Hello,

We sell crop-care machines through farm dealers and want a folding battery drone for spraying, with a 20-litre tank. Our customers are small growers and contractors who carry it in a pickup and work from the field edge. We plan 10,000 a year.

It must lift 20 kg of liquid and weigh no more than 32 kg empty with its battery. Folded by one person without tools, it should fit 1,200 by 850 by 750 mm. With a full tank it must hover for 0.11 hours, and have 1,200 N of thrust for gusts. It must survive a 3 g landing when full.

We need at least 10 litres a minute, and a droplet size that can be changed in flight without changing the flow. The pilot must know how much liquid is left. It must refuse to take off with an arm not locked, and see obstacles through dust and mist.

It has to take our existing battery: 52.22 V, 13 Ah, 6 kg, with a body of 248 by 128 by 280 mm. The pack slides in upright on side rails with a latch lug on each, and has power contacts under a ledge at its back. It has its own electronic switch. Growers must be able to swap it by hand.

Pesticide gets everywhere, and the machines are hosed down each evening. Liquid must not reach the motors or electronics.

The factory cost should stay under 3,200 euros without the battery. Our contract maker casts, moulds and machines, but has no fibre lay-up and doesn't weld metal. Final assembly is by hand.

Please send us a proposal.

Regards,
Product management, field sprayers

## Design

**Rotor area against folded length**

The full aircraft weighs 32 + 20 = 52 kg, or 510 N. The pack holds 52.22 × 13 = 679 Wh, so a 0.11 hour hover allows about 6.2 kW. That sets the rotor area before anything else.

Four rotors of 1,372 mm sweep 5.9 m². The ideal hover power is 510^1.5 / √(2 × 1.2 × 5.9) = 3.1 kW, and I allow 5.8 kW for real blades, motors and controllers. That gives 7.0 minutes. Four 1,000 mm rotors would fold more easily but need 5.8 × 1.37 = 8.0 kW, or 5.1 minutes. Six of them need 6.5 kW, or 6.3 minutes, and add two motors, controllers and hinges to the cost. I take four large rotors with two hinged blades each.

The front motors stand 1,752 mm apart, the rear ones 1,570 mm, and the two rows 1,429 mm. The front and rear discs miss each other by roughly 40 mm in plan once the pods' 5 degree lean is counted. The rear arms also sit 98 mm higher.

**Getting four long arms out of the way**

The front hinge is 774 mm from its rotor. Folded straight down from 336 mm above the floor, the arm would hit the ground. A rear arm folded up would stand over a metre high. So the front arms swing 120 degrees aft and the rear ones 126.5 degrees forward, along the flanks. The height step lets the rear arms pass over the front ones, which fold first.

The tank goes ahead of the middle and the battery behind it. A battery on top of the tank would reach 562 + 280 = 842 mm and bury the filler. The liquid's centre is some 115 mm ahead of the rotors' centre, which the motors must trim out as it drains.

With no welding or lay-up, a tubular space frame and a carbon shell are both out. I use two die-cast A380 trays, open below, joined by two 6061-T6 extruded beams with twelve M5 screws. At this volume the dies pay, and one casting replaces brackets, board posts and arm pads. The trays are 88 mm high with 3 mm general walls, thickened where the arms pull.

The arm tubes are bought carbon, 45 by 2 mm, cut and drilled. At full thrust the bending where a front tube leaves its socket is 300 N × 0.66 m = 198 N m. Over a section modulus of 2,780 mm³ that is 71 MPa. Aluminium of the same section would add about 0.9 kg for all four.

**Locks without play**

A 10 mm pin in plain bushes carries each hinge, and flat faces form the open stop. A latch alone would leave play that the flight control would feel. I pull the faces together with an over-centre lever and two M4 rods. Disc springs give 950 N in each rod, 1.9 kN together, for about 75 N at the lever. I estimate that full thrust needs 1.3 kN, so 0.35 mm may bed in before the lock wants adjusting. An inductive sensor sees a rod only when the link is hooked, and the flight computer reads it before take-off.

**Motor, blades and their pull**

Hover asks 128 N a rotor on average, at an estimated 1,400 rpm and 9 N m. A bought 100 by 33 mm outrunner of 48 rpm per volt turns at that speed directly, so there is no gearbox to seal. It gives 0.2 N m per ampere and is rated at 12 N m. Its 15 mm shaft runs in two 6002 bearings. The lower one takes the lift, and the upper one slides on a wave spring.

The blades are moulded in PA6-GF30, gated at the root so the fibres run along the span. Carbon-filled nylon would be stiffer and lighter, but dearer for eight blades. I estimate 5 kN of pull at top speed. Each blade's 8 mm bolt is held in two plates, so its shear is 5,000 / (2 × 50) = 50 MPa. The nylon eye bears 5,000 / (8 × 10) = 63 MPa, and its creep and fatigue have to be worked out and spin-tested.

The motor bell, base, mounts and controller case are die cast in A380 and machined at fits, faces and threads. Hub plates are stamped, shafts and spacers turned, and covers injection moulded.

**Liquid on one side, electricity on the other**

Pressure nozzles tie droplet size to flow. Spinning discs set it by speed, up to 14,000 rpm, so each rear pod carries a disc atomizer on a stalk. Two centrifugal pumps, meant for 6 litres a minute each, feed them separately through a two-channel flow meter. A shaft seal would wear in pesticide, so each pump motor drives its impeller by magnets through a closed plastic can.

The tank is blow moulded in HDPE and rests on three load cells, which tell the pilot what is left. A float would read wrongly whenever the aircraft tilts. Two keepers stop the tank hopping off its seats but carry no weight in flight.

Each speed controller hangs under its arm tube, in the rotor's downwash, in a sealed finned case. It draws 28 A in a hover. Its supply and signal leads run inside the tube and are gripped at both ends, with slack for folding between. Rear tubes also carry the 10 by 7 mm hose. Power trunks to the nose run through the right beam and tail signals through the left. Foam gaskets close the beam ends, the battery socket and the trays' lower covers. Radars at nose and tail see through dust, and stereo cameras help in clear air.

**Assembly and repair**

The trays are screwed to the beams first, then come skids, knuckles, battery guides, load cells and boards. Arms are built up on the bench, pinned on and wired. The rear tray is closed from below, the tank drops in from above and the pump set is pinned on under it. The front tray's lower cover, front leg brace, pod covers and rotors follow, and the battery slides in last.

Four screws free a complete rotor. Plugs under the pod covers part the motor's and the atomizer's wiring there, so that either can be replaced without rewiring the arm. The drain plug also releases the strainer.

**Against the brief**

The model that follows lacks the weight savings, thicker leg mounts, second lock sensors, sensor lead seals and tighter-bending rear hoses asked for below, and must not be released without them.

- Volume of 10,000: dies and moulds suit it, but it isn't shown. The motor mounts alone come to 8 × 10,000 = 80,000 castings a year, so machining and assembly hours have to be worked out.
- Payload of 20 litres: the tank is drawn for it; to be tested by filling.
- Empty mass of 32 kg: missed. My piece-by-piece estimate is 34.5 kg, plus 1.5 kg of wire and hose. The castings are the first place to save, and a part-by-part budget must find the 4 kg and what the changes below add, which would lengthen the hover too.
- Folded size: met at about 1,083 by 754 by 661 mm against 1,200 by 850 by 750, once the front hubs are turned and their blades pushed in. Folding needs no tools.
- Hover of 0.11 hours: missed as drawn. At 52 kg the 7.0 minutes would pass by only 6% on my guess of 5.8 kW, and must be proved in flight. With the electronics the pack gives 115 A and is flat in 13 / 115 h = 6.8 minutes. Its usable charge must be measured, and the aircraft made lighter still if that falls short. At the estimated 56 kg power rises to 6.5 kW, or 6.7 kW with the electronics, and the time falls to 6.1 minutes.
- Thrust of 1,200 N: to be tested. The structure is sized for 300 N a rotor, and torque scaled from hover is 9 × 300 / 128 = 21 N m. A limit of 95 A in the controllers would give only 19 N m, or about 270 N a rotor and 1,080 N in all. So they allow 21.1 / 0.2 = 106 A, and the motors must be proved at it. That leaves the front motors nothing to trim the liquid's offset, so their share has to be worked out, the limit raised to suit, and the front arms and locks checked at the higher thrust. The pack and its 320 A socket must be proved at 4 × 28 × (300 / 128)^1.5 = 400 A, with more than 1,400 × √(300 / 128) / 48 = 45 V left, or the rotors won't reach their speed. The 90 A plugs on the way to each arm must be proved at a quarter of that current.
- Landing at 3 g: missed at the leg mounts, the rest to be tested. I estimate about 125 MPa in the trays' leg mounts, with peaks near 156 MPa at notches, and A380 yields at 160 MPa, too close for a casting; the mounts must be thicker, and so heavier, by an amount to be worked out together with the walls behind them. The inside corner beside each front arm pad also needs a fatigue test. The three load cells share more than 60 kg in such a landing, too much for 20 kg cells. I use 50 kg cells, which read more coarsely.
- Flow of 10 litres a minute and adjustable droplets: to be tested. The pumps are meant for 12 together.
- Liquid reading, arm interlock and obstacle sensing: provided, but the interlock is missed; to be tested. The lock sensor sees the hooked rod and not the lever, so a lever left slightly raised may still read as locked. A second sensor must see each lever latched before take-off; its seat on the arm and its lead's way into the tube have to be worked out.
- Battery: met for the 248 by 128 mm body, with 1.5 mm free at each side, 6 mm ahead and 5 mm behind. It slides onto its contacts, and two thumb latches release it. The fit of rails, lugs and contacts isn't shown until the buyer sends the pack's drawing.
- Spray and washing: missed at the rotor motors, which are open and draw damp air through their windings for cooling. The windings are therefore coated with resin that leaves the gaps between the coils open to the air, and the bearings, magnets and steel are sealed. Liquid can still get in, which the brief doesn't allow, so the buyer must say whether this will do. The coating and the cooling are to be tested. The closed cases and covers are to be tested. No seal is drawn where the leads of the radars and cameras enter the trays and the front tray's lower cover, and each needs one.
- Cost of 3,200 euros: not costed; a priced parts list with assembly times must come before release. Cast trays, moulded blades, direct drive and only four rotors serve it.

Three more points stay open. A folded rear arm bends its hose to about 20 mm radius, tighter than I like, and a kink there could leak over the power board. A hose rated for that bend must replace it and pass a folding test. The impeller's thrust washers need a wear test. The pack's electronic switch is the only power switch, and if it sticks closed the controllers can still stop the rotors but stay live. So the manual must have the pack lifted off its contacts, which cuts all power, before anyone handles a blade.

design.py (build123d, millimetres) builds the pieces and their assembly, and ends with product, the parts list, where each made piece names the folder of its shop programs. Its other words: bodies: what moves as one, the first standing still; joins: how the copies of a body hold; joints: a tree, each at 0 in the pose drawn; stops: copies that meet at the end of a range; order: each copy with the way it comes from, and how far; show: about six seconds of the product at work; limbs: a latch, tab or flap that bends as part of its piece; yearly: how many are made in a year; spec: the ratings, loads, sizes and flows of such a product; drives: what moves each axis; tools: tool points with their payload; balances: it walks, flies, swims or balances; harnesses: wires and cables with their ends, holds and runs, cut to length. Part 1 of 5:

FILE: design.py
"""Folding 20 litre crop-spraying quadcopter. x is the aircraft's right, y forward, z up."""
import functools
from collections import namedtuple
from math import acos, cos, degrees, hypot, pi, radians, sin, sqrt, tan

from build123d import *


DRAFT = 1  # degrees, on castings and mouldings
SHELL_WALL = 2
PITCH = {3: 0.5, 4: 0.7, 5: 0.8, 6: 1, 8: 1.25}  # ISO 261 coarse
CLEAR = {3: 3.4, 4: 4.5, 5: 5.5}  # ISO 273 medium
SIDES = (1, -1)
UP, DOWN = (0, 0, 1), (0, 0, -1)

# End frames: die-cast trays, open below
FRAME_HEIGHT, FRAME_WALL, FRAME_CORNER = 88, 3, 5
FRONT_Z, FRONT_BACK_Y, NOSE_Y = 292, 238, 490
REAR_Z, REAR_FRONT_Y, REAR_BACK_Y = 390, -186, -302
FRONT_DECK, REAR_DECK = FRONT_Z + FRAME_HEIGHT, REAR_Z + FRAME_HEIGHT
NOSE_PLAN = [(112, 436), (66, NOSE_Y)]
REAR_BACK_X = 112
PAD_HALF, PAD_WALL, PAD_BORE, THICK_WALL, THICK_WALL_X = 46, 7, 34, 6.5, (125, 85)  # the wall that takes a knuckle runs on behind the lug, and tapers out
EAR_HEIGHT, EAR_FLOOR, EAR_RIM = 13, 6.5, 5.5  # outriggers for the legs
RIB_Y, RIB_THICK, RIB_ARCH = 321, 5.6, [(125, FRONT_Z), (86, 341)]  # an arched rib ties the front ends of the front pads
FRONT_EAR = [(124, 333), (188, 333), (188, 391), (112, 391)]
REAR_EAR = [(104, -296), (133, -325), (179, -288), (159, -273), (116, -273)]
EAR_RIBS, EAR_RIB_DEPTH = [(130, 336), (120, 388), (122, -276)], 16  # inside the walls, they carry the outriggers' rims up to the decks
EAR_GUSSET_HEIGHT, EAR_GUSSET_X = 28, (142, 160)  # the back wall runs on over each rear outrigger
CHIN_TABS, BAY_TABS = [(110, 233), (93, 466)], [(187, -190), (50, -307)]
TAB_D, TAB_HEIGHT, TAB_THICK = 12, 8, 3
RIM_GAP, RIM_GASKET, RIM_BAND, DRAIN_D = 1, 1.5, 3, 3  # the covers stand off on their tabs, and squeeze foam by a third
TRUNK_HOLE, LEAD_HOLE, TAIL_LEAD_Z = 28, 12, 448
FRONT_DECK_HOLES, REAR_DECK_HOLES = [(112, 272), (-112, 272)], [(102, -264), (-102, -264)]

# Side beams
BEAM_X, BEAM_SLOPE, BEAM_RISE = 150, 13, 5  # rise: its top over the decks
BEAM_W, BEAM_H, BEAM_WEB, BEAM_FLANGE, BEAM_LENGTH = 26, 46, 4, 6, 432
LUG_X, LUG_LENGTH, LUG_WALL, LUG_PLATE, GUSSET_EDGE = (134, 170), 80, 3.5, 6, 2.5
BEAM_SCREWS = (212, 186, 172, -138, -152, -186)
BEAM_GASKET, BEAM_WINDOW = (17, 19, 4), (10, 14)  # squeezed to 2.7 by the beam's end

# Arms: centre of the frame's pad, heading from abeam, length to the rotor, roll of the hinge, fold
FRONT_ARM = dict(pad=(156, 290, FRONT_Z + FRAME_HEIGHT / 2), heading=30.5, length=836, roll=-8, fold=120)
REAR_ARM = dict(pad=(156, -232, REAR_Z + FRAME_HEIGHT / 2), heading=-37.5, length=793, roll=8, fold=126.5)
POD_CANT = 5  # each pod leans round its tube, against its rotor's turn
TUBE_D, TUBE_WALL, TUBE_PAST = 45, 2, 32
TUBE_R = TUBE_D / 2

# Hinge: x along the arm from the stop faces, y toward the side it folds to, z along the pin
KNUCKLE_LENGTH, KNUCKLE_FLANGE, FLANGE_HALF, KNUCKLE_BOLTS = 62, 7, 37, (28, 30.5)
PIN_Y, PIN_D, PIN_LENGTH, LOBE_R, KNUCKLE_LOBE_R = 16, 10, 60, 13, 16
BUSH_D, BUSH_FLANGE_D, BUSH_FLANGE, BUSH_LENGTH = 12, 18, 1, 7  # flanged composite bush 10 x 12 x 7
KNUCKLE_INSIDE, KNUCKLE_FACE, KNUCKLE_FACED_FROM, FORK_FACE = 17, 23.5, -47, 24.6
KNUCKLE_BORE, GLAND_THICK, SUPPLY_BUNDLE, SIGNAL_BUNDLE, HOSE_D = 30, 10, 13, 1.8, 10
GLAND_LANES = {"supply": (0, 6.3), "hose": (0, -7.6), "bus": (10, -2), "lock": (-10, -2)}  # across and down; a front arm has its aerial's lead for the hose
FORK_BACK, FORK_OPEN, FORK_INSIDE, FORK_HALF, PIN_HOLE, CROSS_HOLE = -31, 30, -24, 31.5, 10.03, 7.1
SLEEVE_BORE, SLEEVE_D = 5.2, 7  # bolts across tubes tighten on sleeves
BULKHEAD_X, ROOT_PARTING, TUBE_START, ROOT_END, SOCKET_D = 36, 38, 41, 114, 45.2
FORK_CUT_Y, FORK_CUT_X, FORK_CUT_R = -22, 33.5, 8
CROSS_BOLT_X, CROSS_BOLT_FACE, PIN_SPOT, BOLT_SPOT = 100, 27.5, 18, 14
# Lock: the nuts squeeze the springs by 1.1, which pull 1.9 kN for 75 N at the lever's tail; full thrust asks 1.3 kN, so 0.35 may bed in
LEVER_X, LEVER_Y, LEVER_PIN, LEVER_TAIL, LEVER_OPEN = 52, -38.5, 5, 88, 70  # the pivot lies 1.5 past the bail's line
BAIL_Y, BAIL_D, BAIL_HALF, BAIL_LENGTH = -37, 4, 13, 117  # two straight rods and a hook bar
LOCK_WASHER, LOCK_SPRING, LOCK_SPRING_FREE = 0.8, 7.6, 8.7
HOOK_X, TRUNNION_X, TRUNNION_D, TRUNNION_LENGTH, TRUNNION_EYE = -18, 76, 8, 36, 9
HOOK_BAR_D, HOOK_WAIST_D, HOOK_WAIST = 10, 8, 8.4
NOTCH_D, HOOK_SEAT = 10, 8.1
HOOK_SEAT_AT = (HOOK_X + (HOOK_WAIST_D - HOOK_SEAT) / 2, BAIL_Y)
NOTCH = [(-27, -51), (HOOK_X - 2, BAIL_Y), (-41, BAIL_Y), (-41, -51)]  # the cutter's centre
CATCH_X, CATCH_RIB, CATCH_HALF, CATCH_FOOT, CATCH_LEAF, CATCH_BARB, CATCH_SCREWS, CATCH_OPEN = 111, 31, 3.8, 2.5, 1.8, 2, (-13, -6), 8
LOCK_SENSOR_X, LOCK_SENSOR_Y, LOCK_SENSOR_LENGTH = -8, -34.6, 15  # set by its thread 0.4 off the hooked bail
SENSOR_PITCH = 0.5  # M5 x 0.5, IEC 60947-5-2
CLIP_OFFSET, CLIP_WIDTH, CLIP_WALL, CLIP_LINER, CLIP_MOUTH, CLIP_SCREWS = (71.3, 70), 16, 3.5, 4, 41, (-3, -12)

# Pod: x outward along the tube, z along the rotor's shaft
MOUNT_HALF, MOUNT_TOP, MOUNT_GAP, MOUNT_BOLTS, PEG_D, WINDOW_D = (27, 35), 34, 0.5, (21, 28.5), 6, 22
BALL_R, BALL_OFF, BALL_TOP = 60, 17, 44
BALL_SCREWS = [(-55, 28.5), (62, 12), (38, -42)]
BASE_D, BASE_RIM, BASE_BOSS, BASE_FLOOR, LEAD_WINDOW, WINDOW_HALF = 104, 45, 46, 37, (-2, 42), (11, 4.5)
STATOR_D, STATOR_BORE, STATOR_Z, STATOR_H, STATOR_TEETH = 100, 40, 52, 33, 36
STATOR_TOP = STATOR_Z + STATOR_H
BEARING_BORE, BEARING_D, BEARING_W = 15, 32, 9  # 6002
BEARING_SEAT, SLIDING_SEAT, PRELOAD_GAP = 31.99, 32.01, 1.5  # the lower bearing takes the lift; the upper one slides on a wave spring
BEARING_Z = (42, STATOR_TOP - BEARING_W)
SPACER_BORE, SPACER_D, SPACER_LENGTH = 15.5, 20, BEARING_Z[1] - BEARING_Z[0] - BEARING_W
RING_D, RING_BORE, RING_Z, BELL_Z, BELL_TOP = 111, 107, 47, 92, 108
BELL_SPIGOT_D, BELL_SPIGOT_Z, BELL_BORE, BELL_RIM, FAN_D, FAN_VANES = 107.08, 86, 14.96, 5, 122, 12
SHAFT_D, SHAFT_RELIEF, SHAFT_HEAD_D, SHAFT_HEAD, SHAFT_END, SHAFT_THREAD = 15, 14.4, 21, 5, 43, 14  # it ends inside the lower bearing, so that the washer clamps the inner rings
END_WASHER_D, END_WASHER = 17, 3  # DIN 6340; it bridges the bearing's bore
POST_D, STOCK = 39.94, 0.5  # the stator's glued seat; machining stock on castings
HUB_BOLTS, HUB_THICK, CLAMP_THICK, HUB_PILOT = (17, 10.5), 6, 4, 21.1
HUB_PLAN, HUB_CORNER = [(22, -20), (64, -14), (64, 14), (22, 20)], 12
PIVOT_R, PIVOT_D, PIVOT_LENGTH, FRICTION_D, FRICTION_T = 48, 8, 25, 26, 0.7  # the bolt's shoulder runs through both plates
ROTOR_D, BLADE_ROOT, BLADE_CONE, BLADE_FLAT, BLADE_EDGE = 1372, 10, 4, 40, 0.9
BLADE_Z = BELL_TOP + HUB_THICK + FRICTION_T + BLADE_ROOT / 2
BLADE_SPRING = PIVOT_LENGTH - HUB_THICK - BLADE_ROOT - 2 * FRICTION_T - CLAMP_THICK  # four disc springs, 4.2 free and 2.4 flat
BLADE_WEB, BLADE_RAMP, BLADE_BLEND = 6, 14, 120  # the root's rims run out from the ramp on, and its full section into the aerofoil up to the blend
# span from the pivot, leading edge, trailing edge, thickness, pitch
BLADE_ROWS = [(21, 15, -15, 5, 0), (BLADE_FLAT, 17.5, -19, 6.2, 0), (90, 24, -40, 6.3, 16), (150, 32, -60, 6.4, 19),
              (230, 31, -58, 6.1, 15), (340, 27, -48, 5.4, 11.5), (460, 22, -37, 4.5, 9), (570, 16, -27, 3.5, 7.5),
              (615, 8, -23, 2.6, 7), (ROTOR_D / 2 - PIVOT_R, -4, -20, 1.8, 7)]

# Speed controller, under the tube
ESC_X, ESC_HALF, ESC_RIM, ESC_BOTTOM, ESC_FINS, ESC_WALL, TRAY_TOP = -140, (60, 33), -27, -53, -58, 2.5, -10
ESC_BOLTS, ESC_WINDOW, ESC_NOTCH, STRAP_W, STRAP_EAR = (55, 28.5), (-44, 6, 13), (15, -46), 10, 2.5
STRAP_DRAW = 0.15  # the straps stretch so far before their ears seat on the tray
PHASE_BUNDLE, COLLAR_TOP, ESC_BOARD_Z, LAMP_X, LENS_D, LENS_HOLE, HEAT_PAD = 11, -17, -48, -38, 16, 12, (6, 36, 17)
COLLAR_SEAL, COLLAR_LANES, TRAY_DRAINS = 5, {"J1": (-26, 0), "J3": (-38, 0), "J4": (-13, 0)}, (-30, 30)

# Stalk and atomizer
STALK_D, STALK_WALL, STALK_BEND, STALK_FLANGE = 28, 2.5, 24, 3.8
ATOMIZER_X, ATOMIZER_Z, HOUSING_D, HOUSING_H = -62, -262, 38, 30
STALK_PATH = [(0, -MOUNT_TOP - 1), (0, -148), (ATOMIZER_X, -210), (ATOMIZER_X, -224)]
STALK_SCREWS = [(-17.5, -120), (-60, -183)]
HEAD_D, HEAD_THICK, HEAD_SKIRT, HEAD_SCREW_Y, SPINNER_SCREW_Y = 70, 3, 9.5, 24, 10
VALVE_X, VALVE_SEAT, VALVE_THREAD, VALVE_HEIGHT = 27, 9, 8, 32
VALVE_REBATE_D, VALVE_REBATE = 11.7, 1.2  # for the O-ring under the valve's shoulder
FEED_D, FEED_Z, FEED_BALL, FEED_BALL_X, SPOUT_X, SPOUT_END, WEIR_D = 4.42, -5.2, 4.5, 32.6, 9.7, -13, 28
SPINNER_D, SPINNER_H, SPINDLE_D, SPINDLE_FLAT = 30, 28, 6, 2.5
DISC_HUB_Z, DISC_Z, DISC_BOTTOM, INNER_DISC_D, OUTER_DISC_D, DISC_VANES, DISC_TEETH = -5, -17.5, -20, 63, 78, 12, 36
AERIAL_END, AERIAL_D = -150, 10

# Landing gear; the skid's corners lie in its own plane: forward, up
SKID_D, SKID_WALL, SKID_X, SKID_SPLAY, REAR_RAKE = 25, 1.5, 215, 10, 12
SKID_BEND = 56
SKID_CORNERS = [(362, 92), (338, 0), (205, 0), (130, 70), (-130, 70), (-205, 0), (-335, 0), (-362, 92)]
FOOT_WALL, FOOT_LENGTH, FOOT_Y = 2, 56, 262
LEG_BORE, LEG_FLOOR, LEG_MOUTH, LEG_FLAT, LEG_FLAT_FROM, LEG_FLANGE, LEG_SCREW, LEG_BOLTS = 25.2, 6, 56, 15, 16, 5, 22, (25, 46)
BRACE_Z, BRACE_SIZE, BRACE_WALL, BRACE_LENGTH = 224, 15, 1.5, 376

# Tank: facets of its right half, each a point and a normal
TANK_WALL, TANK_EDGE, TANK_BLEND, TANK_TOP, TANK_BOTTOM = 3, 16, 5, 562, 278
CROWN = tan(radians(DRAFT))
TANK_UPPER = [((172, 0, 0), (1, 0, 0)), ((0, 293, 0), (CROWN, 1, 0)), ((0, -47, 0), (CROWN, -1, 0)), ((0, 0, TANK_TOP), (CROWN, 0, 1)),
              ((172, 282, 478), (21, 20, 40)), ((0, 293, 505), (0.5, 8, 3)), ((172, 0, 515), (2, 0, 1)), ((0, -47, 530), (0.1, -2, 1))]
TANK_WAIST = 131
TANK_LOWER = [((TANK_WAIST, 0, 0), (1, 0, 0)), ((0, 231, 0), (CROWN, 1, 0)), ((0, -21, 0), (CROWN, -1, 0)), ((0, 0, 510), (0, 0, 1)),
              ((0, 0, TANK_BOTTOM), (CROWN, 0, -1)), ((TANK_WAIST, 0, 318), (5, 0, -9)), ((0, 231, 320), (0.2, 5, -8)), ((0, -21, 325), (0.2, -5, -8))]
FILLER_Y, FILLER_D, FILLER_TOP, CAP_D, CAP_DEPTH, CAP_RIBS, GASKET = 195, 100, 590, 113, 20, 12, 2
NECK_LUG_D, NECK_LUG_HALF, NECK_LUG_Z, CAP_TURN, CAP_DETENT, CAP_PLUG_D = 106, 12, (-9, -5.5), 40, 0.4, 93  # the cap's bayonet
OUTLET_Y, OUTLET_Z, OUTLET_PAD, OUTLET_HOLE, OUTLET_FLANGE = 110, 274, 64, 44, 3
OUTLET_MOUTH, OUTLET_D, OUTLET_NOSE_D, OUTLET_NOSE, OUTLET_PIN, OUTLET_PIN_D, OUTLET_PIN_LENGTH = 49.6, 48, 44, 3.3, (24, 28), 4, 30
KEEPER_ALONG, KEEPER_HALF, KEEPER_THICK, KEEPER_SCREW, KEEPER_PLAY, KEEPER_GROOVE = 78, 48, 4, 32, 1, 7
CELL_HEIGHT, CELL_BUTTON, CELL_SEAT, CELL_THICK, CELL_SCREWS, CELL_END, CELL_ALONG = 20, 6, 3, 9, (34, 48), 56, -6
CELL_PLAY, CELL_LAND = 2, 0.8  # play for the scatter of the blown tank; the buttons' crowns are flat

# Sump, pumps and flow meter
PUMP_Z, PUMP_X, SUMP_D, SUMP_BORE, SUMP_TOP, SUMP_LEDGE, SUMP_BOTTOM, PORT_D, PORT_DEPTH = 238, 42, 55.6, 44.8, 32.8, 16, -27, 20, 14
PLUG_D, PLUG_PITCH, PLUG_THREAD, PLUG_SEAL, PLUG_CUP, STRAINER_D = 30, 1.5, 12, 1.6, 8, 25
PORT_MOUTH = 21.6  # the mouths are wider than the O-rings, which so pass the pin holes unharmed
PORT_PIN_D, PORT_PIN_Y, PORT_PIN_Z, PORT_NOSE_D, PORT_NOSE = 3, 10.2, -4.2, 16.8, 3
VOLUTE_D, CHAMBER_D, VOLUTE_TOP, DELIVERY, DELIVERY_END, DELIVERY_BORE = 50, 42, 17, (12, 9), 42, 5.5
PUMP_BOLT, BARRIER_TOP, ADAPTER_FLANGE, CAN_TOP, ADAPTER_TOP, PUMP_MOTOR_SCREW = 19.5, 19.5, 22.5, 41.5, 56, 12.5
CUP_D, CUP_BORE, CUP_Z, CUP_FLOOR, CUP_BACK, CUP_TOP, CUP_HUB, CUP_SEAT = 38, 34.1, 21, 43, 46, 52, 12, 5.02
CUP_SCREW_Z, PUMP_SHAFT_FLAT, DRIVE_MAGNET_H = 49, 2, 10
PUMP_MOTOR_D, PUMP_MOTOR_H, IMPELLER_D, IMPELLER_Z, IMPELLER_TOP, THRUST_Z = 42, 46, 37.4, 12, 34, 10.7
IMPELLER_HUB_D, VANE_BACK_D, VANE_HALF, VANE_GAP = 21.2, 36.6, 1.1, 0.7  # the vanes' backs run inside the barrier's spigot
IMPELLER_MAGNET_BORE, IMPELLER_MAGNET_D, IMPELLER_MAGNET_H, IMPELLER_CAP_THICK = 8, 18, 12, 1.5
IMPELLER_CAP_Z = IMPELLER_TOP - IMPELLER_CAP_THICK
BACK_THRUST_Z = IMPELLER_TOP + 0.3  # the magnets and the pressure behind its hub push the impeller toward the inlet; it has an alumina washer at each end
METER_Y, METER_SIZE, SHELF_END, SHELF_THICK, METER_SCREW = -88, (124, 30, 44), -71, 3.5, (10, -62)

# Battery
BATTERY_Y, BATTERY_HALF, BATTERY_Z, BATTERY_TOP, RAIL_HALF, RAIL_TOP = -117, (124, 64), 255, 535, 10, 520
SOCKET_Y, SOCKET_H, SOCKET_SCREW, BLADE_POST = -212, 22, 52, 22
SOCKET_HALF, SOCKET_WINDOW, SOCKET_FLOAT = (44, 16), (36, 12), 1  # the pack stands on its guides, clear of the socket's body
GUIDE_Z, GUIDE_THICK, GUIDE_SCREW, GUIDE_PLAY, GUIDE_SEAT = 443, 3.5, 20, 0.7, -7
LATCH_HALF, LATCH_OUT, LATCH_RAMP = 5, 3.7, 9  # the pack's lugs
POST_WASHER, POST_SPRING, BOARD_DAMPER = 1.6, 1.7, 8

# Shells: half of the plan, corner radius, and rows of z with the set-back of rear, sides and front
Skin = namedtuple("Skin", "half corner rows")
NOSE = Skin([(144, 299), (117, 438), (69, 495)], 12, [(306, 0, 0, 0), (345, 1, 1, 1), (378, 2.4, 3, 3), (396, 4, 9, 8), (412, 10, 28, 22)])
CHIN = Skin([(186, FRONT_BACK_Y), (133, 330), *NOSE_PLAN], 8, [(FRONT_Z, 0, 0, 0), (269, 7, 7, 6), (246, 30, 28, 12)])
TAIL_LID = Skin([(110, -414), (186, -237)], 16, [(REAR_DECK, 0, 0, 0), (490, 4, 2, 1), (500, 18, 10, 4)])
TAIL_TUB = Skin([(110, -414), (158.4, -301.3)], 16, [(REAR_DECK, 0, 0, 0), (450, 4, 11, 0.6), (420, 16, 24, 1.3), (400, 40, 36, 2)])
NOSE_CUT_Y, NOSE_SCREWS, LID_SCREWS, TUB_SCREWS = 338, [(70, 345)], [(60, -256), (88, -286)], [(100, -320), (66, -362)]
CHIN_NOTCH, CHIN_DRAIN = 16, (60, 280)
BAY_HALF, BAY_Y, BAY_BOTTOM, BAY_FINS, HOSE_HOLE = 95, (-252, -194), 274, 9, (108, -203)
BAY_TOP, HOSE_GROMMET_D = REAR_Z - RIM_GAP, 16
BAY_SCREW_HOLE = 5.2  # wide, to take up the moulding's shrinkage between the far tabs

# Sensors
RADAR_Y, RADAR_D, RADAR_FOOT, RADAR_TOP, RADAR_BOLTS = 432, 104, 58, 530, 22
STEREO_Z, STEREO_SIZE, STEREO_SCREW, LAMP_AT = 317, (100, 26, 22), 36, (32, 269)
CAMERA_Y, CAMERA_DROP, CAMERA_SCREW = 456, 23, 16
RTK_AT, RTK_D, RTK_H = (139, -264), 38, 50
TAIL_RADAR_Y, TAIL_RADAR_SIZE, TAIL_RADAR_SCREW = -338, (70, 50, 30), 43
RADIO_Y, RADIO_SIZE, RADIO_SCREW = 472, (64, 20, 16), 38

# Boards: width, depth and centre; the screws stand 4 in from the corners
# They are lacquered against spray after testing; the lacquer is left out
BOARD_THICK, BOARD_POST, BOARD_EDGE = 1.6, 8, 4
BOARDS = {"Controller board": (98, 58, None), "Power board": (150, 72, (0, -234)), "Distribution board": (130, 56, (0, 280)),
          "Spray board": (84, 88, (-48, 370)), "Avionics board": (84, 88, (48, 370))}


# ---------------------------------------------------------------- places

def paired(spots):
    return [(side * x, y) for x, y in spots for side in SIDES]


def corners(x, y):
    return paired([(x, y), (x, -y)])


def symmetric(half):
    return [*half, *((-x, y) for x, y in reversed(half))]


def point(place, x=0, y=0, z=0):
    return [round(v, 4) for v in (place * Pos(x, y, z)).position]


def way(place, x=0, y=0, z=0):
    return [round(v, 6) for v in ((place * Pos(x, y, z)).position - place.position).normalized()]


def within(frames, places):
    return [frame * place for frame in frames for place in places]


def level(spots, z, turn=Rot()):
    return [Pos(x, y, z) * turn for x, y in spots]


FLIP, TO_X, FROM_X, TO_Y, FROM_Y = Rot(180, 0, 0), Rot(0, 90, 0), Rot(0, -90, 0), Rot(-90, 0, 0), Rot(90, 0, 0)
Arm = namedtuple("Arm", "name side spin length fold pad hinge upright pod phase")


def lay_arm(name, side, spin, phase, pad, heading, length, roll, fold):
    """spin: 1 for a rotor that turns anticlockwise; its hinge is fitted upside down. The pad's draft lifts the arm."""
    seat = Pos(side * pad[0], *pad[1:]) * Rot(0, 0, heading if side > 0 else 180 - heading) * Rot(0, -DRAFT, 0)
    hinge = seat * Pos(KNUCKLE_LENGTH, 0, 0) * Rot(180 - roll if spin > 0 else roll, 0, 0)
    return Arm(name, side, spin, length, fold, seat, hinge, FLIP if spin > 0 else Rot(), seat * Pos(length, 0, 0) * Rot(spin * POD_CANT, 0, 0), phase)


ARMS = [lay_arm("front right", 1, 1, -73, **FRONT_ARM), lay_arm("front left", -1, -1, -50, **FRONT_ARM),
        lay_arm("rear left", -1, 1, -60, **REAR_ARM), lay_arm("rear right", 1, -1, 61, **REAR_ARM)]
HINGES, PODS = [arm.hinge for arm in ARMS], [arm.pod for arm in ARMS]
PINS = [arm.hinge * Pos(0, PIN_Y, 0) * arm.upright for arm in ARMS]
CROSS_BOLTS = [arm.hinge * Pos(CROSS_BOLT_X, 0, 0) * arm.upright for arm in ARMS]
LEVERS, TRUNNIONS, HOOKS = (within(HINGES, [Pos(x, y, 0)]) for x, y in ((LEVER_X, LEVER_Y), (TRUNNION_X, BAIL_Y), (HOOK_X, BAIL_Y)))
ROTORS = [arm.pod * Rot(0, 0, arm.phase) for arm in ARMS]
PIVOTS = within(ROTORS, [Rot(0, 0, turn) * Pos(PIVOT_R, 0, BLADE_Z) for turn in (0, 180)])
CONTROLLERS = within(PODS, [Pos(ESC_X, 0, 0)])
ATOMIZERS = within(PODS[2:], [Pos(ATOMIZER_X, 0, ATOMIZER_Z)])
BEAMS = [Pos(side * BEAM_X, (FRONT_BACK_Y + REAR_FRONT_Y) / 2, (FRONT_DECK + REAR_DECK) / 2 + BEAM_RISE) * Rot(-BEAM_SLOPE, 0, 0) for side in SIDES]
SKIDS = [Pos(side * SKID_X, 0, SKID_D / 2 + FOOT_WALL) * Rot(0, -side * SKID_SPLAY, 0) * Plane.YZ.location for side in SIDES]
GUIDES = [Pos(side * (BEAM_X - BEAM_W / 2), BATTERY_Y, GUIDE_Z) * Rot(0, 0, -side * 90) * FROM_Y for side in SIDES]
SUMP = Pos(0, OUTLET_Y, PUMP_Z)
PUMPS = [SUMP * Rot(0, side * 90, 0) * Pos(0, 0, PUMP_X) for side in SIDES]
METER, FILLER = SUMP * Pos(0, METER_Y, 0), Pos(0, FILLER_Y, FILLER_TOP)
CHIN_FLOOR, TUB_FLOOR, LID_TOP = CHIN.rows[-1][0], TAIL_TUB.rows[-1][0], TAIL_LID.rows[-1][0]
CAMERA, TAIL_RADAR = Pos(0, CAMERA_Y, CHIN_FLOOR), Pos(0, TAIL_RADAR_Y, TUB_FLOOR + 10)
STEREO = Pos(0, NOSE_Y - (STEREO_Z - FRONT_Z) * CROWN, STEREO_Z) * Rot(DRAFT - 90, 0, 0)
CHIN_RAKE = CHIN.rows[-1][3] / (FRONT_Z - CHIN_FLOOR)
LAMPS = [Plane((x, NOSE_Y - (FRONT_Z - z) * CHIN_RAKE, z), (1, 0, 0), (0, 1, -CHIN_RAKE)).location for x, z in paired([LAMP_AT])]
CHIN_GROMMET = Pos(0, FRONT_BACK_Y, FRONT_Z - 8) * TO_Y
RADIO = Pos(0, RADIO_Y, FRONT_DECK - FRAME_WALL - BOARD_POST) * FLIP
HUNG = {name: Pos(*centre, (FRONT_DECK if centre[1] > 0 else REAR_DECK) - FRAME_WALL - BOARD_POST) * FLIP
        for name, (_, _, centre) in BOARDS.items() if centre}  # the boards hang under the decks, parts down
SEATED = {**HUNG, "Avionics board": HUNG["Avionics board"] * Pos(0, 0, BOARD_DAMPER)}
KEEPERS = [beam * Pos(0, KEEPER_ALONG, -BEAM_H) * Rot(0, 0, turn) * FLIP for beam, turn in zip(BEAMS, (180, 0))]
KEEPER_SPOTS = [(0, side * KEEPER_SCREW) for side in SIDES]
CATCH = Pos(CATCH_X, (CATCH_X - ROOT_PARTING) * CROWN - CATCH_RIB) * Rot(0, 0, DRAFT)
CATCH_SEATS = [Pos(x, -CATCH_FOOT) * FROM_Y for x in CATCH_SCREWS]
GLANDS = [arm.hinge * Pos(KNUCKLE_FLANGE - GLAND_THICK - KNUCKLE_LENGTH, 0, 0) * arm.upright * FLIP * Plane.YZ.location for arm in ARMS]
DRAIN_PLUG = SUMP * Pos(0, 0, SUMP_BOTTOM - PLUG_SEAL)
POSTS = level(paired([(BLADE_POST, SOCKET_Y)]), REAR_DECK - FRAME_WALL - BOARD_POST - BOARD_THICK, FLIP)

# Grooves in the tank's shoulder rest on three buttons; the front one stands where the shoulder comes down to it
SHOULDER_NORMAL = Vector(way(BEAMS[0], CROWN, 0, -1))
SHOULDER_POINT = Vector(point(BEAMS[0], 0, CELL_ALONG, CELL_HEIGHT - CELL_BUTTON)) - SHOULDER_NORMAL * (CELL_BUTTON - CELL_SEAT)
FRONT_CELL_Y = (CELL_BUTTON - CELL_SEAT + SHOULDER_NORMAL.dot(SHOULDER_POINT - (0, 0, FRONT_DECK + CELL_HEIGHT - CELL_BUTTON))) / SHOULDER_NORMAL.Y
CELLS = [*within(BEAMS, [Pos(0, CELL_ALONG, 0)]), Pos(0, FRONT_CELL_Y, FRONT_DECK) * Rot(0, 0, 90)]


def leg_top(knee, z, rake):
    """Where a leg's line meets the underside of its frame, in the skid's plane."""
    up = (z - SKID_D / 2 - FOOT_WALL) / cos(radians(SKID_SPLAY))
    return knee[0] + (up - knee[1]) * tan(radians(rake)), up


LEGS = [(knee, leg_top(knee, z, rake)) for knee, z, rake in ((SKID_CORNERS[0], FRONT_Z, 0), (SKID_CORNERS[-1], REAR_Z, REAR_RAKE))]
LEG_TILTS = [degrees(acos(cos(radians(SKID_SPLAY)) * cos(radians(rake)))) for rake in (0, REAR_RAKE)]
LEG_ENDS = [tuple(Vector(top) + (Vector(knee) - top).normalized() * LEG_FLOOR)[:2] for knee, top in LEGS]
SKID_PATH = [LEG_ENDS[0], *SKID_CORNERS, LEG_ENDS[1]]
LEG_SEATS = [Plane(point(skid, *top), (*way(skid, knee[0] - top[0], knee[1] - top[1])[:2], 0), DOWN).location for knee, top in LEGS for skid in SKIDS]
LEG_SOCKETS = [seat * Rot(0, LEG_TILTS[k // 2], 0) for k, seat in enumerate(LEG_SEATS)]
BRACE = Pos(0, SKID_CORNERS[0][0] - (SKID_D + BRACE_SIZE) / 2, BRACE_Z)
BRACE_BOLT_X = SKID_X - (BRACE_Z - SKID_D / 2 - FOOT_WALL) * tan(radians(SKID_SPLAY))


def clip_place(arm):
    """On the beam's outer face, where the folded tube passes at the clip's reach."""
    folded = arm.hinge * Pos(0, PIN_Y, 0) * Rot(0, 0, arm.fold) * Pos(0, -PIN_Y, 0)
    beam = BEAMS[arm.side < 0] * Pos(arm.side * BEAM_W / 2, 0, -BEAM_H / 2)
    _, y, z = way(folded, 1)
    reach, along = Vector(0, -z, y).normalized(), Vector(way(beam, 0, 1))
    travel = ((folded.position - beam.position).dot(reach) - CLIP_OFFSET[1]) / along.dot(reach)
    return Plane(beam.position + along * travel, (arm.side, 0, 0), Vector(arm.side, 0, 0).cross(reach)).location


def board_holes(name):
    return corners(BOARDS[name][0] / 2 - BOARD_EDGE, BOARDS[name][1] / 2 - BOARD_EDGE)


def trunk_mouths(end):
    """Where the beams' hollows meet a frame's wall; z points into the beam."""
    wall_y, z0 = (FRONT_BACK_Y, FRONT_Z) if end > 0 else (REAR_FRONT_Y, REAR_Z)
    z = point(BEAMS[0], 0, end * BEAM_LENGTH / 2)[2] - BEAM_H / 2
    return level(paired([(BEAM_X, wall_y + end * (z - z0) * CROWN)]), z, Rot(end * (90 - DRAFT), 0, 0))


BOARD_BOSSES = {name: within([place], level(board_holes(name), 0)) for name, place in HUNG.items()}
CLIPS = [clip_place(arm) for arm in ARMS]
KNUCKLE_SCREWS = [Pos(KNUCKLE_FLANGE - KNUCKLE_LENGTH, y, z) * TO_X for y, z in corners(*KNUCKLE_BOLTS)]
LEG_CROSS = [Pos(LEG_FLAT, 0, z) * TO_X for z in LEG_BOLTS]
LOCK_SENSOR = Pos(LOCK_SENSOR_X, LOCK_SENSOR_Y, BAIL_HALF) * FROM_Y
HANGER_SPOTS = [(0, side * MOUNT_BOLTS[1]) for side in SIDES]
HEAD_SPOTS, SPINNER_SPOTS, PUMP_MOTOR_SPOTS = ([(0, side * y) for side in SIDES] for y in (HEAD_SCREW_Y, SPINNER_SCREW_Y, PUMP_MOTOR_SCREW))
RADAR_SPOTS = [(RADAR_BOLTS * sin(radians(a)), RADAR_Y + RADAR_BOLTS * cos(radians(a))) for a in (0, 120, 240)]

Screw = namedtuple("Screw", "kind d length places")
SCREWS = {  # those without a locknut are set in metal with thread locker
    "Beam screw": Screw("ISO4762", 5, 12, within(BEAMS, [Pos(0, y, -BEAM_H - LUG_PLATE) * FLIP for y in BEAM_SCREWS])),
    "Knuckle screw": Screw("ISO4762", 5, 14, within(HINGES, KNUCKLE_SCREWS)),
    "Cross bolt": Screw("ISO4762", 5, 65, within(CROSS_BOLTS, [Pos(0, 0, CROSS_BOLT_FACE)])),
    "Catch screw": Screw("ISO4762", 3, 6, within(within(HINGES, [CATCH]), CATCH_SEATS)),
    "Clip screw": Screw("ISO4762", 4, 8, within(CLIPS, [Pos(CLIP_WALL, y, 0) * TO_X for y in CLIP_SCREWS])),
    "Leg screw": Screw("ISO4762", 5, 16, within(LEG_SEATS, [Pos(0, side * LEG_SCREW, LEG_FLANGE) for side in SIDES])),
    "Leg bolt": Screw("ISO4762", 5, 40, within(LEG_SOCKETS, LEG_CROSS)),
    "Brace bolt": Screw("ISO4762", 5, 50, [BRACE * Pos(side * BRACE_BOLT_X, SKID_D + BRACE_SIZE / 2, 0) * TO_Y for side in SIDES]),
    "Motor screw": Screw("ISO4762", 5, 80, within(PODS, level(corners(*MOUNT_BOLTS), -MOUNT_TOP, FLIP))),
    "Shaft screw": Screw("ISO4762", 6, 12, within(ROTORS, [Pos(0, 0, BEARING_Z[0] - END_WASHER) * FLIP])),
    "Hub screw": Screw("ISO4762", 5, 16, within(ROTORS, level(corners(*HUB_BOLTS), BELL_TOP + HUB_THICK))),
    "Pod screw": Screw("TAPPING", 3.5, 13, within(PODS, [Pos(x, TAB_THICK, z) * TO_Y for x, z in BALL_SCREWS])),
    "Strap screw": Screw("ISO4762", 3, 35, within(CONTROLLERS, level(corners(*ESC_BOLTS), STRAP_EAR))),
    "Controller screw": Screw("ISO4762", 3, 6, within(CONTROLLERS, level(board_holes("Controller board"), ESC_BOARD_Z + BOARD_THICK))),
    "Hanger screw": Screw("ISO4762", 4, 12, within(PODS, level(HANGER_SPOTS, -MOUNT_TOP - STALK_FLANGE, FLIP))),
    "Stalk screw": Screw("TAPPING", 2.9, 9.5, within(PODS[2:], [Pos(x, TAB_THICK, z) * TO_Y for x, z in STALK_SCREWS])),
    "Head screw": Screw("TAPPING", 2.9, 9.5, within(ATOMIZERS, level(HEAD_SPOTS, -HEAD_THICK, FLIP))),
    "Atomizer motor screw": Screw("ISO4762", 3, 8, within(ATOMIZERS, level(SPINNER_SPOTS, -HEAD_THICK, FLIP))),
    "Pump screw": Screw("TAPPING", 2.9, 13, within(PUMPS, level(corners(PUMP_BOLT, PUMP_BOLT), ADAPTER_FLANGE))),
    "Pump motor screw": Screw("ISO4762", 3, 8, within(PUMPS, level(PUMP_MOTOR_SPOTS, ADAPTER_TOP - 2.5, FLIP))),
    "Meter screw": Screw("ISO4762", 4, 10, within([SUMP], level(paired([METER_SCREW]), -SHELF_THICK, FLIP))),
    "Cell screw": Screw("ISO4762", 4, 16, within(CELLS, [Pos(0, y, CELL_THICK) for y in CELL_SCREWS])),
    "Keeper screw": Screw("ISO4762", 5, 10, within(KEEPERS, level(KEEPER_SPOTS, KEEPER_THICK))),
    "Guide screw": Screw("ISO4762", 4, 8, within(GUIDES, level(paired([(GUIDE_SCREW, 0)]), GUIDE_THICK))),
    "Socket screw": Screw("ISO4762", 4, 12, level(paired([(SOCKET_SCREW, SOCKET_Y)]), REAR_DECK + 5)),
    "Post screw": Screw("ISO4762", 6, 12, within(POSTS, [Pos(0, 0, POST_WASHER + POST_SPRING)])),
    "Board screw": Screw("ISO4762", 3, 6, [place * Pos(x, y, BOARD_THICK) for name, place in SEATED.items() for x, y in board_holes(name)]),
    "Radio screw": Screw("ISO4762", 3, 8, within([RADIO], level(paired([(RADIO_SCREW, 0)]), TAB_THICK))),
    "Radar screw": Screw("ISO4762", 4, 10, level(RADAR_SPOTS, FRONT_DECK - FRAME_WALL, FLIP)),
    "Stereo screw": Screw("ISO4762", 3, 8, within([STEREO], level(paired([(STEREO_SCREW, 0)]), -FRAME_WALL, FLIP))),
    "Camera screw": Screw("ISO4762", 3, 6, within([CAMERA], level(paired([(CAMERA_SCREW, 0)]), SHELL_WALL))),
    "Tail radar screw": Screw("TAPPING", 2.9, 9.5, within([TAIL_RADAR], level(paired([(TAIL_RADAR_SCREW, 0)]), TAB_THICK))),
    "Nose screw": Screw("ISO4762", 4, 10, level(paired(NOSE_SCREWS), FRONT_DECK + TAB_THICK)),
    "Chin screw": Screw("ISO4762", 4, 10, level(paired(CHIN_TABS), FRONT_Z - RIM_GAP - TAB_THICK, FLIP)),
    "Bay screw": Screw("ISO4762", 4, 10, level(paired(BAY_TABS), BAY_TOP - TAB_THICK, FLIP)),
    "Lid screw": Screw("ISO4762", 4, 10, level(paired(LID_SCREWS), REAR_DECK + TAB_THICK)),
    "Tub screw": Screw("TAPPING", 3.5, 13, level(paired(TUB_SCREWS), REAR_DECK - TAB_THICK, FLIP)),
}


# ---------------------------------------------------------------- features

def plan(points, radius=0):
    with BuildSketch(mode=Mode.PRIVATE) as sketch:
        Polygon(*points, align=None)
        if radius:
            fillet(sketch.vertices(), radius)
    return sketch.sketch


def rounded(points, radius=1):
    return [(x, y, radius) for x, y in points]


def cornered(points):
    """A plan whose corners have radii of their own: x, y and radius."""
    with BuildSketch(mode=Mode.PRIVATE) as sketch:
        Polygon(*(corner[:2] for corner in points), align=None)
        for x, y, radius in points:
            fillet(sketch.vertices().sort_by_distance((x, y))[0], radius)
    return sketch.sketch


def oblong(x0, x1, y0, y1, radius=0):
    return plan([(x0, y0), (x1, y0), (x1, y1), (x0, y1)], radius)


def centred(half_x, half_y, radius=0):
    return oblong(-half_x, half_x, -half_y, half_y, radius)


def moved_in(points, steps):
    """An anticlockwise polygon with each side moved in by its own step."""
    lines = []
    for (x0, y0), (x1, y1), step in zip(points, points[1:] + points[:1], steps):
        length = hypot(x1 - x0, y1 - y0)
        nx, ny = (y0 - y1) / length, (x1 - x0) / length
        lines.append((nx, ny, nx * x0 + ny * y0 + step))
    return [((c * e - b * f) / (a * e - b * d), (a * f - c * d) / (a * e - b * d)) for (a, b, c), (d, e, f) in zip(lines[-1:] + lines, lines)]


def prism(sketch, z0, z1, draft=DRAFT, edge=0):
    """The sketch at z0, narrowing by its draft to z1, where its edge may be rounded."""
    with BuildPart(mode=Mode.PRIVATE) as body:
        extrude(sketch, abs(z1 - z0), taper=draft)
        if edge:
            fillet(body.faces().sort_by(Axis.Z)[-1].edges(), edge)
    return Pos(0, 0, z0) * (body.part if z1 > z0 else body.part.mirror(Plane.XY))


def pad(sketch, z0, z1, draft=DRAFT, edge=0, on=Pos(), mode=Mode.ADD):
    add(on * prism(sketch, z0, z1, draft, edge), mode=mode)


def pocket(sketch, z0, z1, draft=DRAFT, edge=0, on=Pos()):
    pad(sketch, z0, z1, draft, edge, on, Mode.SUBTRACT)


def block(x0, x1, y0, y1, z0, z1, radius=0, edge=0, mode=Mode.ADD):
    pad(oblong(x0, x1, y0, y1, radius), z0, z1, 0, edge, mode=mode)


def cones(spots, d, z0, z1, draft=DRAFT, on=Pos()):
    """Round pins, d across at z0 and narrowing to z1; a negative draft widens them."""
    height, planes = abs(z1 - z0), [Plane((x, y, z0), (3, 1, 0), (0, 0, z1 - z0)) for x, y in spots]
    if draft:
        return [on * Solid.make_cone(d / 2, d / 2 - height * tan(radians(draft)), height, plane) for plane in planes]
    return [on * Solid.make_cylinder(d / 2, height, plane) for plane in planes]


def boss(spots, d, z0, z1, draft=DRAFT, on=Pos()):
    add(cones(spots, d, z0, z1, draft, on))


def core(spots, d, z0, z1, draft=DRAFT, on=Pos()):
    add(cones(spots, d, z0, z1, draft, on), mode=Mode.SUBTRACT)


def lathed(profile):
    """A solid of revolution about z through points of diameter and z."""
    return Solid.revolve((Plane.XZ * plan([(d / 2, z) for d, z in profile])).face(), 360, Axis.Z)


def turned(profile, on=Pos(), mode=Mode.ADD):
    add(on * lathed(profile), mode=mode)


def bore(d, z0, z1, lead=0.5, on=Pos()):
    """A machined bore from its mouth at z0, with a lead-in."""
    into = 1 if z1 > z0 else -1
    turned([(0, z0), (d + 2 * lead, z0), (d, z0 + into * lead), (d, z1), (0, z1)], on, Mode.SUBTRACT)


def drilled(place, d, depth, skip=0, **more):
    """A hole down the place's z, from skip under its origin."""
    return dict(at=point(place, z=-skip), along=way(place, z=-1), d=d, depth=depth, **more)


def tapped(place, size, depth, skip=0, **fine):
    pitch = fine.get("pitch") or PITCH[size]
    return drilled(place, round(size - pitch, 1), depth + 2 * pitch, skip, tap=size, tap_depth=depth, **fine)


def drill(holes):
    for hole in holes:
        d, depth = hole.get("ream", hole["d"]), hole["depth"]
        thread = [(hole["tap"], 0), (hole["tap"], hole["tap_depth"]), (d, hole["tap_depth"])] if "tap" in hole else [(d, 0)]
        yield Plane(hole["at"], z_dir=hole["along"]).location * lathed([(0, 0), *thread, (d, depth), (0, depth + 0.3 * d)])


def holes(listed):
    add(list(drill(listed)), mode=Mode.SUBTRACT)


def eased(rows, at):
    """The row at a value of the first column, on curves through the rows that never overshoot them."""
    rates = [[(v - u) / (b[0] - a[0]) for u, v in zip(a, b)] for a, b in zip(rows, rows[1:])]
    slopes = [rates[0], *([2 * p * q / (p + q) if p * q > 0 else 0 for p, q in zip(a, b)] for a, b in zip(rates, rates[1:])), rates[-1]]
    k = sum((at - row[0]) * (rows[-1][0] - rows[0][0]) > 0 for row in rows[1:-1])
    step = rows[k + 1][0] - rows[k][0]
    t = (at - rows[k][0]) / step
    return [(1 + 2 * t) * (1 - t) ** 2 * a + t * (1 - t) ** 2 * step * p + t * t * (3 - 2 * t) * b + t * t * (t - 1) * step * q
            for a, b, p, q in zip(rows[k], rows[k + 1], slopes[k], slopes[k + 1])]


@functools.cache
def skin(name, wall=0):
    """A shell's outer body, lofted from its rim; with wall, the room inside it."""
    half, corner, rows = {"nose": NOSE, "chin": CHIN, "lid": TAIL_LID, "tub": TAIL_TUB}[name]
    rim, end, count = rows[0][0], rows[-1][0], 10
    end -= wall if end > rim else -wall
    sections = []
    for k in range(count + 1):
        z = rim + (end - rim) * k / count
        rear, side, front = (v + wall * hypot(1, (w - v) / 0.01) for v, w in zip(eased(rows, z)[1:], eased(rows, z + 0.01)[1:]))
        flank = [side] * (len(half) - 1)
        sections.append(Pos(0, 0, z) * plan(moved_in(symmetric(half), [*flank, front, *flank, rear]), corner - wall))
    return Solid.make_loft([section.wire() for section in sections])


def wells(body, spots, d, z0, z1, on=Pos(), seat=TAB_THICK, width=8.5):
    """Screw wells that reach from a shell's outside (z1) to a seat on its joint face (z0)."""
    floor = z0 + (seat if z1 > z0 else -seat)
    add([solid for tower in cones(spots, width + 3.5, z0, z1, -DRAFT, on) for solid in (tower & body).solids()])
    core(spots, width, floor, z1, -DRAFT, on)
    core(spots, d, z0, floor, 0.5, on)


AXIS, ALONG_X, ALONG_Y = [(0, 0)], Plane.YZ.location, Plane.ZX.location


# ---------------------------------------------------------------- frame

def pad_ends(arm):
    """The ends of a knuckle's pad on the frame's lower rim."""
    return [tuple(point(arm.pad, 0, side * PAD_HALF, -FRAME_HEIGHT / 2 / cos(radians(DRAFT)))[:2]) for side in (-1, 1)]


FRONT_PLAN = [(pad_ends(ARMS[0])[0][0], FRONT_BACK_Y), *pad_ends(ARMS[0]), *NOSE_PLAN]
REAR_PLAN = [(REAR_BACK_X, REAR_BACK_Y), *pad_ends(ARMS[3]), (pad_ends(ARMS[3])[1][0], REAR_FRONT_Y)]


def at_end(name, end):
    """The places of those screws of a name that go into the front (1) or rear (-1) frame."""
    return [place for place in SCREWS[name].places if end * place.position.Y > 120]


def board_bosses(end):
    return [place for places in BOARD_BOSSES.values() for place in places if end * place.position.Y > 0]


def spots_of(places):
    return [(place.position.X, place.position.Y) for place in places]


def frame_room(end):
    """The plan of a tray's inside."""
    half = FRONT_PLAN if end > 0 else REAR_PLAN
    walls = [PAD_WALL if k in (1, 1 - end) else FRAME_WALL for k in range(len(half) - 1)]
    corner, _, *rest = moved_in(symmetric(half), [*walls, FRAME_WALL, *walls[::-1], FRAME_WALL])[:len(half)][::end]
    thick_y, (x, y) = corner[1] + end * (THICK_WALL - FRAME_WALL), rest[0]
    apex = (x + (y - thick_y) * tan(radians((FRONT_ARM if end > 0 else REAR_ARM)["heading"])), thick_y)
    outline = symmetric([(THICK_WALL_X[1], corner[1]), (THICK_WALL_X[0], thick_y), apex, *rest][::end])
    return cornered([(x, y, 2.2 if abs(x) == apex[0] else 4) for x, y in outline])


def lug_plan(end):
    """The beam's seat, from the cross wall round to the knuckle's pad."""
    wall_y, corner = (FRONT_BACK_Y, FRONT_PLAN[1]) if end > 0 else (REAR_FRONT_Y, REAR_PLAN[2])
    return [(LUG_X[0], wall_y), *((x, wall_y - end * LUG_LENGTH) for x in LUG_X), corner]


def lug_cuts(end):
    """Over and under the seat. The lug's outer wall runs straight into the knuckle's pad and rises to the deck as a gusset,
    so that the arm's moment, 115 N m at full thrust, stays in the plane of a wall."""
    outline, z0 = lug_plan(end), FRONT_Z if end > 0 else REAR_Z
    (inner, wall_y), _, (outer, tip), (corner_x, corner_y) = outline
    deck, seat, lean = z0 + FRAME_HEIGHT, Plane(BEAMS[0]).offset(-BEAM_H), FRAME_HEIGHT * CROWN
    root, past = wall_y + end * lean, tip - end * 5
    flank = [(outer + (corner_x - outer) * (y - tip) / (corner_y - tip), y) for y in (past, root, wall_y)]
    over = plan([(inner - 9, root), (inner - 9, past), *((x - lean - GUSSET_EDGE, y) for x, y in flank[:2])][::end])
    under = plan(moved_in([*outline[:3], flank[2]][::end], [LUG_WALL] * 3 + [0]), 2.2)
    slope = plan([(root, deck + 1), (root, deck - 1.5), (past, point(BEAMS[0], 0, (past - BEAMS[0].position.Y), -BEAM_H)[2] + 4), (past, deck + 1)][::-end])
    return [prism(over, deck, z0).split(seat, Keep.TOP), prism(under, z0, deck).split(seat.offset(-LUG_PLATE), Keep.BOTTOM),
            ALONG_X * prism(slope, BEAM_X, corner_x + 1, 0)]


def ear_ribs(end):
    """Each stands out from the wall, from the ceiling down to the rim."""
    z0 = FRONT_Z if end > 0 else REAR_Z
    return [Pos(x, y) * prism(centred(EAR_RIB_DEPTH, RIB_THICK / 2, 2), z0 + FRAME_HEIGHT - FRAME_WALL, z0) for x, y in paired(EAR_RIBS) if end * y > 0]


def ear_gusset():
    """It falls to the height of the rims where the lock's bail swings over it."""
    root, top, (toe, tip) = REAR_BACK_X - FRAME_CORNER, REAR_Z + EAR_GUSSET_HEIGHT, EAR_GUSSET_X
    outline = oblong(root, tip, REAR_BACK_Y, REAR_BACK_Y + EAR_RIM)
    with BuildPart(mode=Mode.PRIVATE) as gusset:
        pad(outline, REAR_Z, top)
        split(bisect_by=Plane((root, 0, top), z_dir=(EAR_GUSSET_HEIGHT - EAR_HEIGHT, 0, toe - root)), keep=Keep.BOTTOM)
        pad(outline, REAR_Z, REAR_Z + EAR_HEIGHT)
    return gusset.part

def frame_tray(end):
    """What both end frames have: tray, knuckle pads, lugs for the beams, outriggers and bosses."""
    half, z0, ear, tabs = (FRONT_PLAN, FRONT_Z, FRONT_EAR, CHIN_TABS) if end > 0 else (REAR_PLAN, REAR_Z, REAR_EAR, BAY_TABS)
    ceiling = z0 + FRAME_HEIGHT - FRAME_WALL
    with BuildPart(mode=Mode.PRIVATE) as wing:
        pad(plan(ear, 4), z0, z0 + EAR_HEIGHT)
        pocket(plan(moved_in(ear, [EAR_RIM] * len(ear)), 2), z0 + EAR_HEIGHT, z0 + EAR_FLOOR, 3)
        if end < 0:
            add(ear_gusset())
    with BuildPart(mode=Mode.PRIVATE) as tray:
        pad(plan(symmetric([*lug_plan(end), *half[::end][2:]][::end]), FRAME_CORNER), z0, z0 + FRAME_HEIGHT, edge=1)
        for cut in lug_cuts(end):
            add([cut, cut.mirror(Plane.YZ)], mode=Mode.SUBTRACT)
        add([wing.part, wing.part.mirror(Plane.YZ)])
        boss(spots_of(at_end("Leg screw", end)), 14, z0, z0 + EAR_HEIGHT, 2)
        core(spots_of(at_end("Leg screw", end)), 3.9, z0 + EAR_HEIGHT, z0)
        boss(paired(tabs), TAB_D, z0, z0 + TAB_HEIGHT, 2)
        add(prism(frame_room(end), z0, ceiling) - ear_ribs(end), mode=Mode.SUBTRACT)
        boss(spots_of(board_bosses(end) + at_end("Radio screw", end)), 7.5, ceiling, ceiling - BOARD_POST, 2)
        boss(spots_of([p for name in ("Cell screw", "Nose screw", "Lid screw", "Socket screw") for p in at_end(name, end)]), 9, ceiling, ceiling - 4, 2)
    return tray.part


def frame_holes(end):
    """Drilled and tapped in a jig after casting."""
    taps = {"Knuckle screw": (KNUCKLE_FLANGE - 0.5, 9.5), "Leg screw": (LEG_FLANGE, EAR_HEIGHT + 2), "Radio screw": (TAB_THICK, 6),
            "Cell screw": (CELL_THICK, 9), "Socket screw": (5, 9), "Nose screw": (TAB_THICK, 9), "Lid screw": (TAB_THICK, 9),
            "Chin screw": (TAB_THICK + RIM_GAP, 10), "Bay screw": (TAB_THICK + RIM_GAP, 10)}
    listed = [tapped(place, SCREWS[name].d, depth, skip) for name, (skip, depth) in taps.items() for place in at_end(name, end)]
    listed += [drilled(place * FLIP, CLEAR[5], LUG_PLATE + 1, -LUG_PLATE) for place in at_end("Beam screw", end)]
    listed += [tapped(place, 3, 6) for place in board_bosses(end)]
    listed += [drilled(place, TRUNK_HOLE, PAD_WALL + 1, -0.5) for place in trunk_mouths(end)]
    listed += [drilled(arm.pad * TO_X, PAD_BORE, PAD_WALL + 1, -0.5) for arm in (ARMS[:2] if end > 0 else ARMS[2:])]
    if end < 0:
        return listed + [drilled(Pos(0, REAR_BACK_Y, TAIL_LEAD_Z) * FROM_Y, LEAD_HOLE, 6)]
    return listed + [drilled(STEREO, LEAD_HOLE, 5), *(drilled(STEREO * Pos(side * STEREO_SCREW, 0, 0), CLEAR[3], 5) for side in SIDES)]


def make_front_frame(cast=False):
    with BuildPart() as frame:
        add(frame_tray(1))
        reach = FRONT_PLAN[2][0] + (FRONT_PLAN[2][1] - RIB_Y) * tan(radians(FRONT_ARM["heading"])) - PAD_WALL / 2 - 1
        rib = prism(oblong(-reach, reach, RIB_Y - RIB_THICK / 2, RIB_Y + RIB_THICK / 2), FRONT_DECK - FRAME_WALL, FRONT_Z + 2)
        add(rib - Pos(0, RIB_Y) * FROM_Y * prism(plan(symmetric([(RIB_ARCH[0][0], FRONT_Z - 40), *RIB_ARCH]), 16), -5, 5, 0))
        core([(0, RADAR_Y)], LEAD_HOLE + 2, FRONT_DECK, FRONT_DECK - FRAME_WALL, 5)
        core(FRONT_DECK_HOLES, LEAD_HOLE + 0.3, FRONT_DECK, FRONT_DECK - FRAME_WALL, 3)
        core(RADAR_SPOTS, 5, FRONT_DECK, FRONT_DECK - FRAME_WALL, 5)
        if not cast:
            holes(frame_holes(1))
    return frame.part


def make_rear_frame(cast=False):
    with BuildPart() as frame:
        add(frame_tray(-1))
        core(REAR_DECK_HOLES, LEAD_HOLE + 0.3, REAR_DECK, REAR_DECK - FRAME_WALL, 3)
        pocket(centred(*SOCKET_WINDOW, 4), REAR_DECK, REAR_DECK - FRAME_WALL, 5, on=Pos(0, SOCKET_Y))  # for the socket's posts
        if not cast:
            holes(frame_holes(-1))
    return frame.part


def beam_holes(k):
    """k: 0 for the right beam, 1 for the left."""
    taps = {"Beam screw": (LUG_PLATE, 8), "Cell screw": (CELL_THICK, 8), "Guide screw": (GUIDE_THICK, 6), "Clip screw": (CLIP_WALL, 6),
            "Keeper screw": (KEEPER_THICK, 8)}
    return [tapped(own, SCREWS[name].d, depth, skip) for name, (skip, depth) in taps.items() for place in SCREWS[name].places
            if abs((own := BEAMS[k].inverse() * place).position.X) < BEAM_W]


def make_side_beam(k):
    skew = BEAM_H * tan(radians(BEAM_SLOPE))
    with BuildPart() as beam:
        with BuildSketch(Plane.XZ):
            with Locations((0, -BEAM_H / 2)):
                RectangleRounded(BEAM_W, BEAM_H, 2)
                RectangleRounded(BEAM_W - 2 * BEAM_WEB, BEAM_H - 2 * BEAM_FLANGE, 2, mode=Mode.SUBTRACT)
        extrude(amount=BEAM_LENGTH, both=True)
        with BuildSketch(Plane.YZ):  # mitred, so that the ends stand upright
            Polygon((skew - BEAM_LENGTH / 2, -BEAM_H), (skew + BEAM_LENGTH / 2, -BEAM_H), (BEAM_LENGTH / 2, 0), (-BEAM_LENGTH / 2, 0), align=None)
        extrude(amount=BEAM_W, both=True, mode=Mode.INTERSECT)
        holes(beam_holes(k))
    return beam.part


def box_points(x, y):
    return rounded(symmetric([(x, -y), (x, y)]), 2)
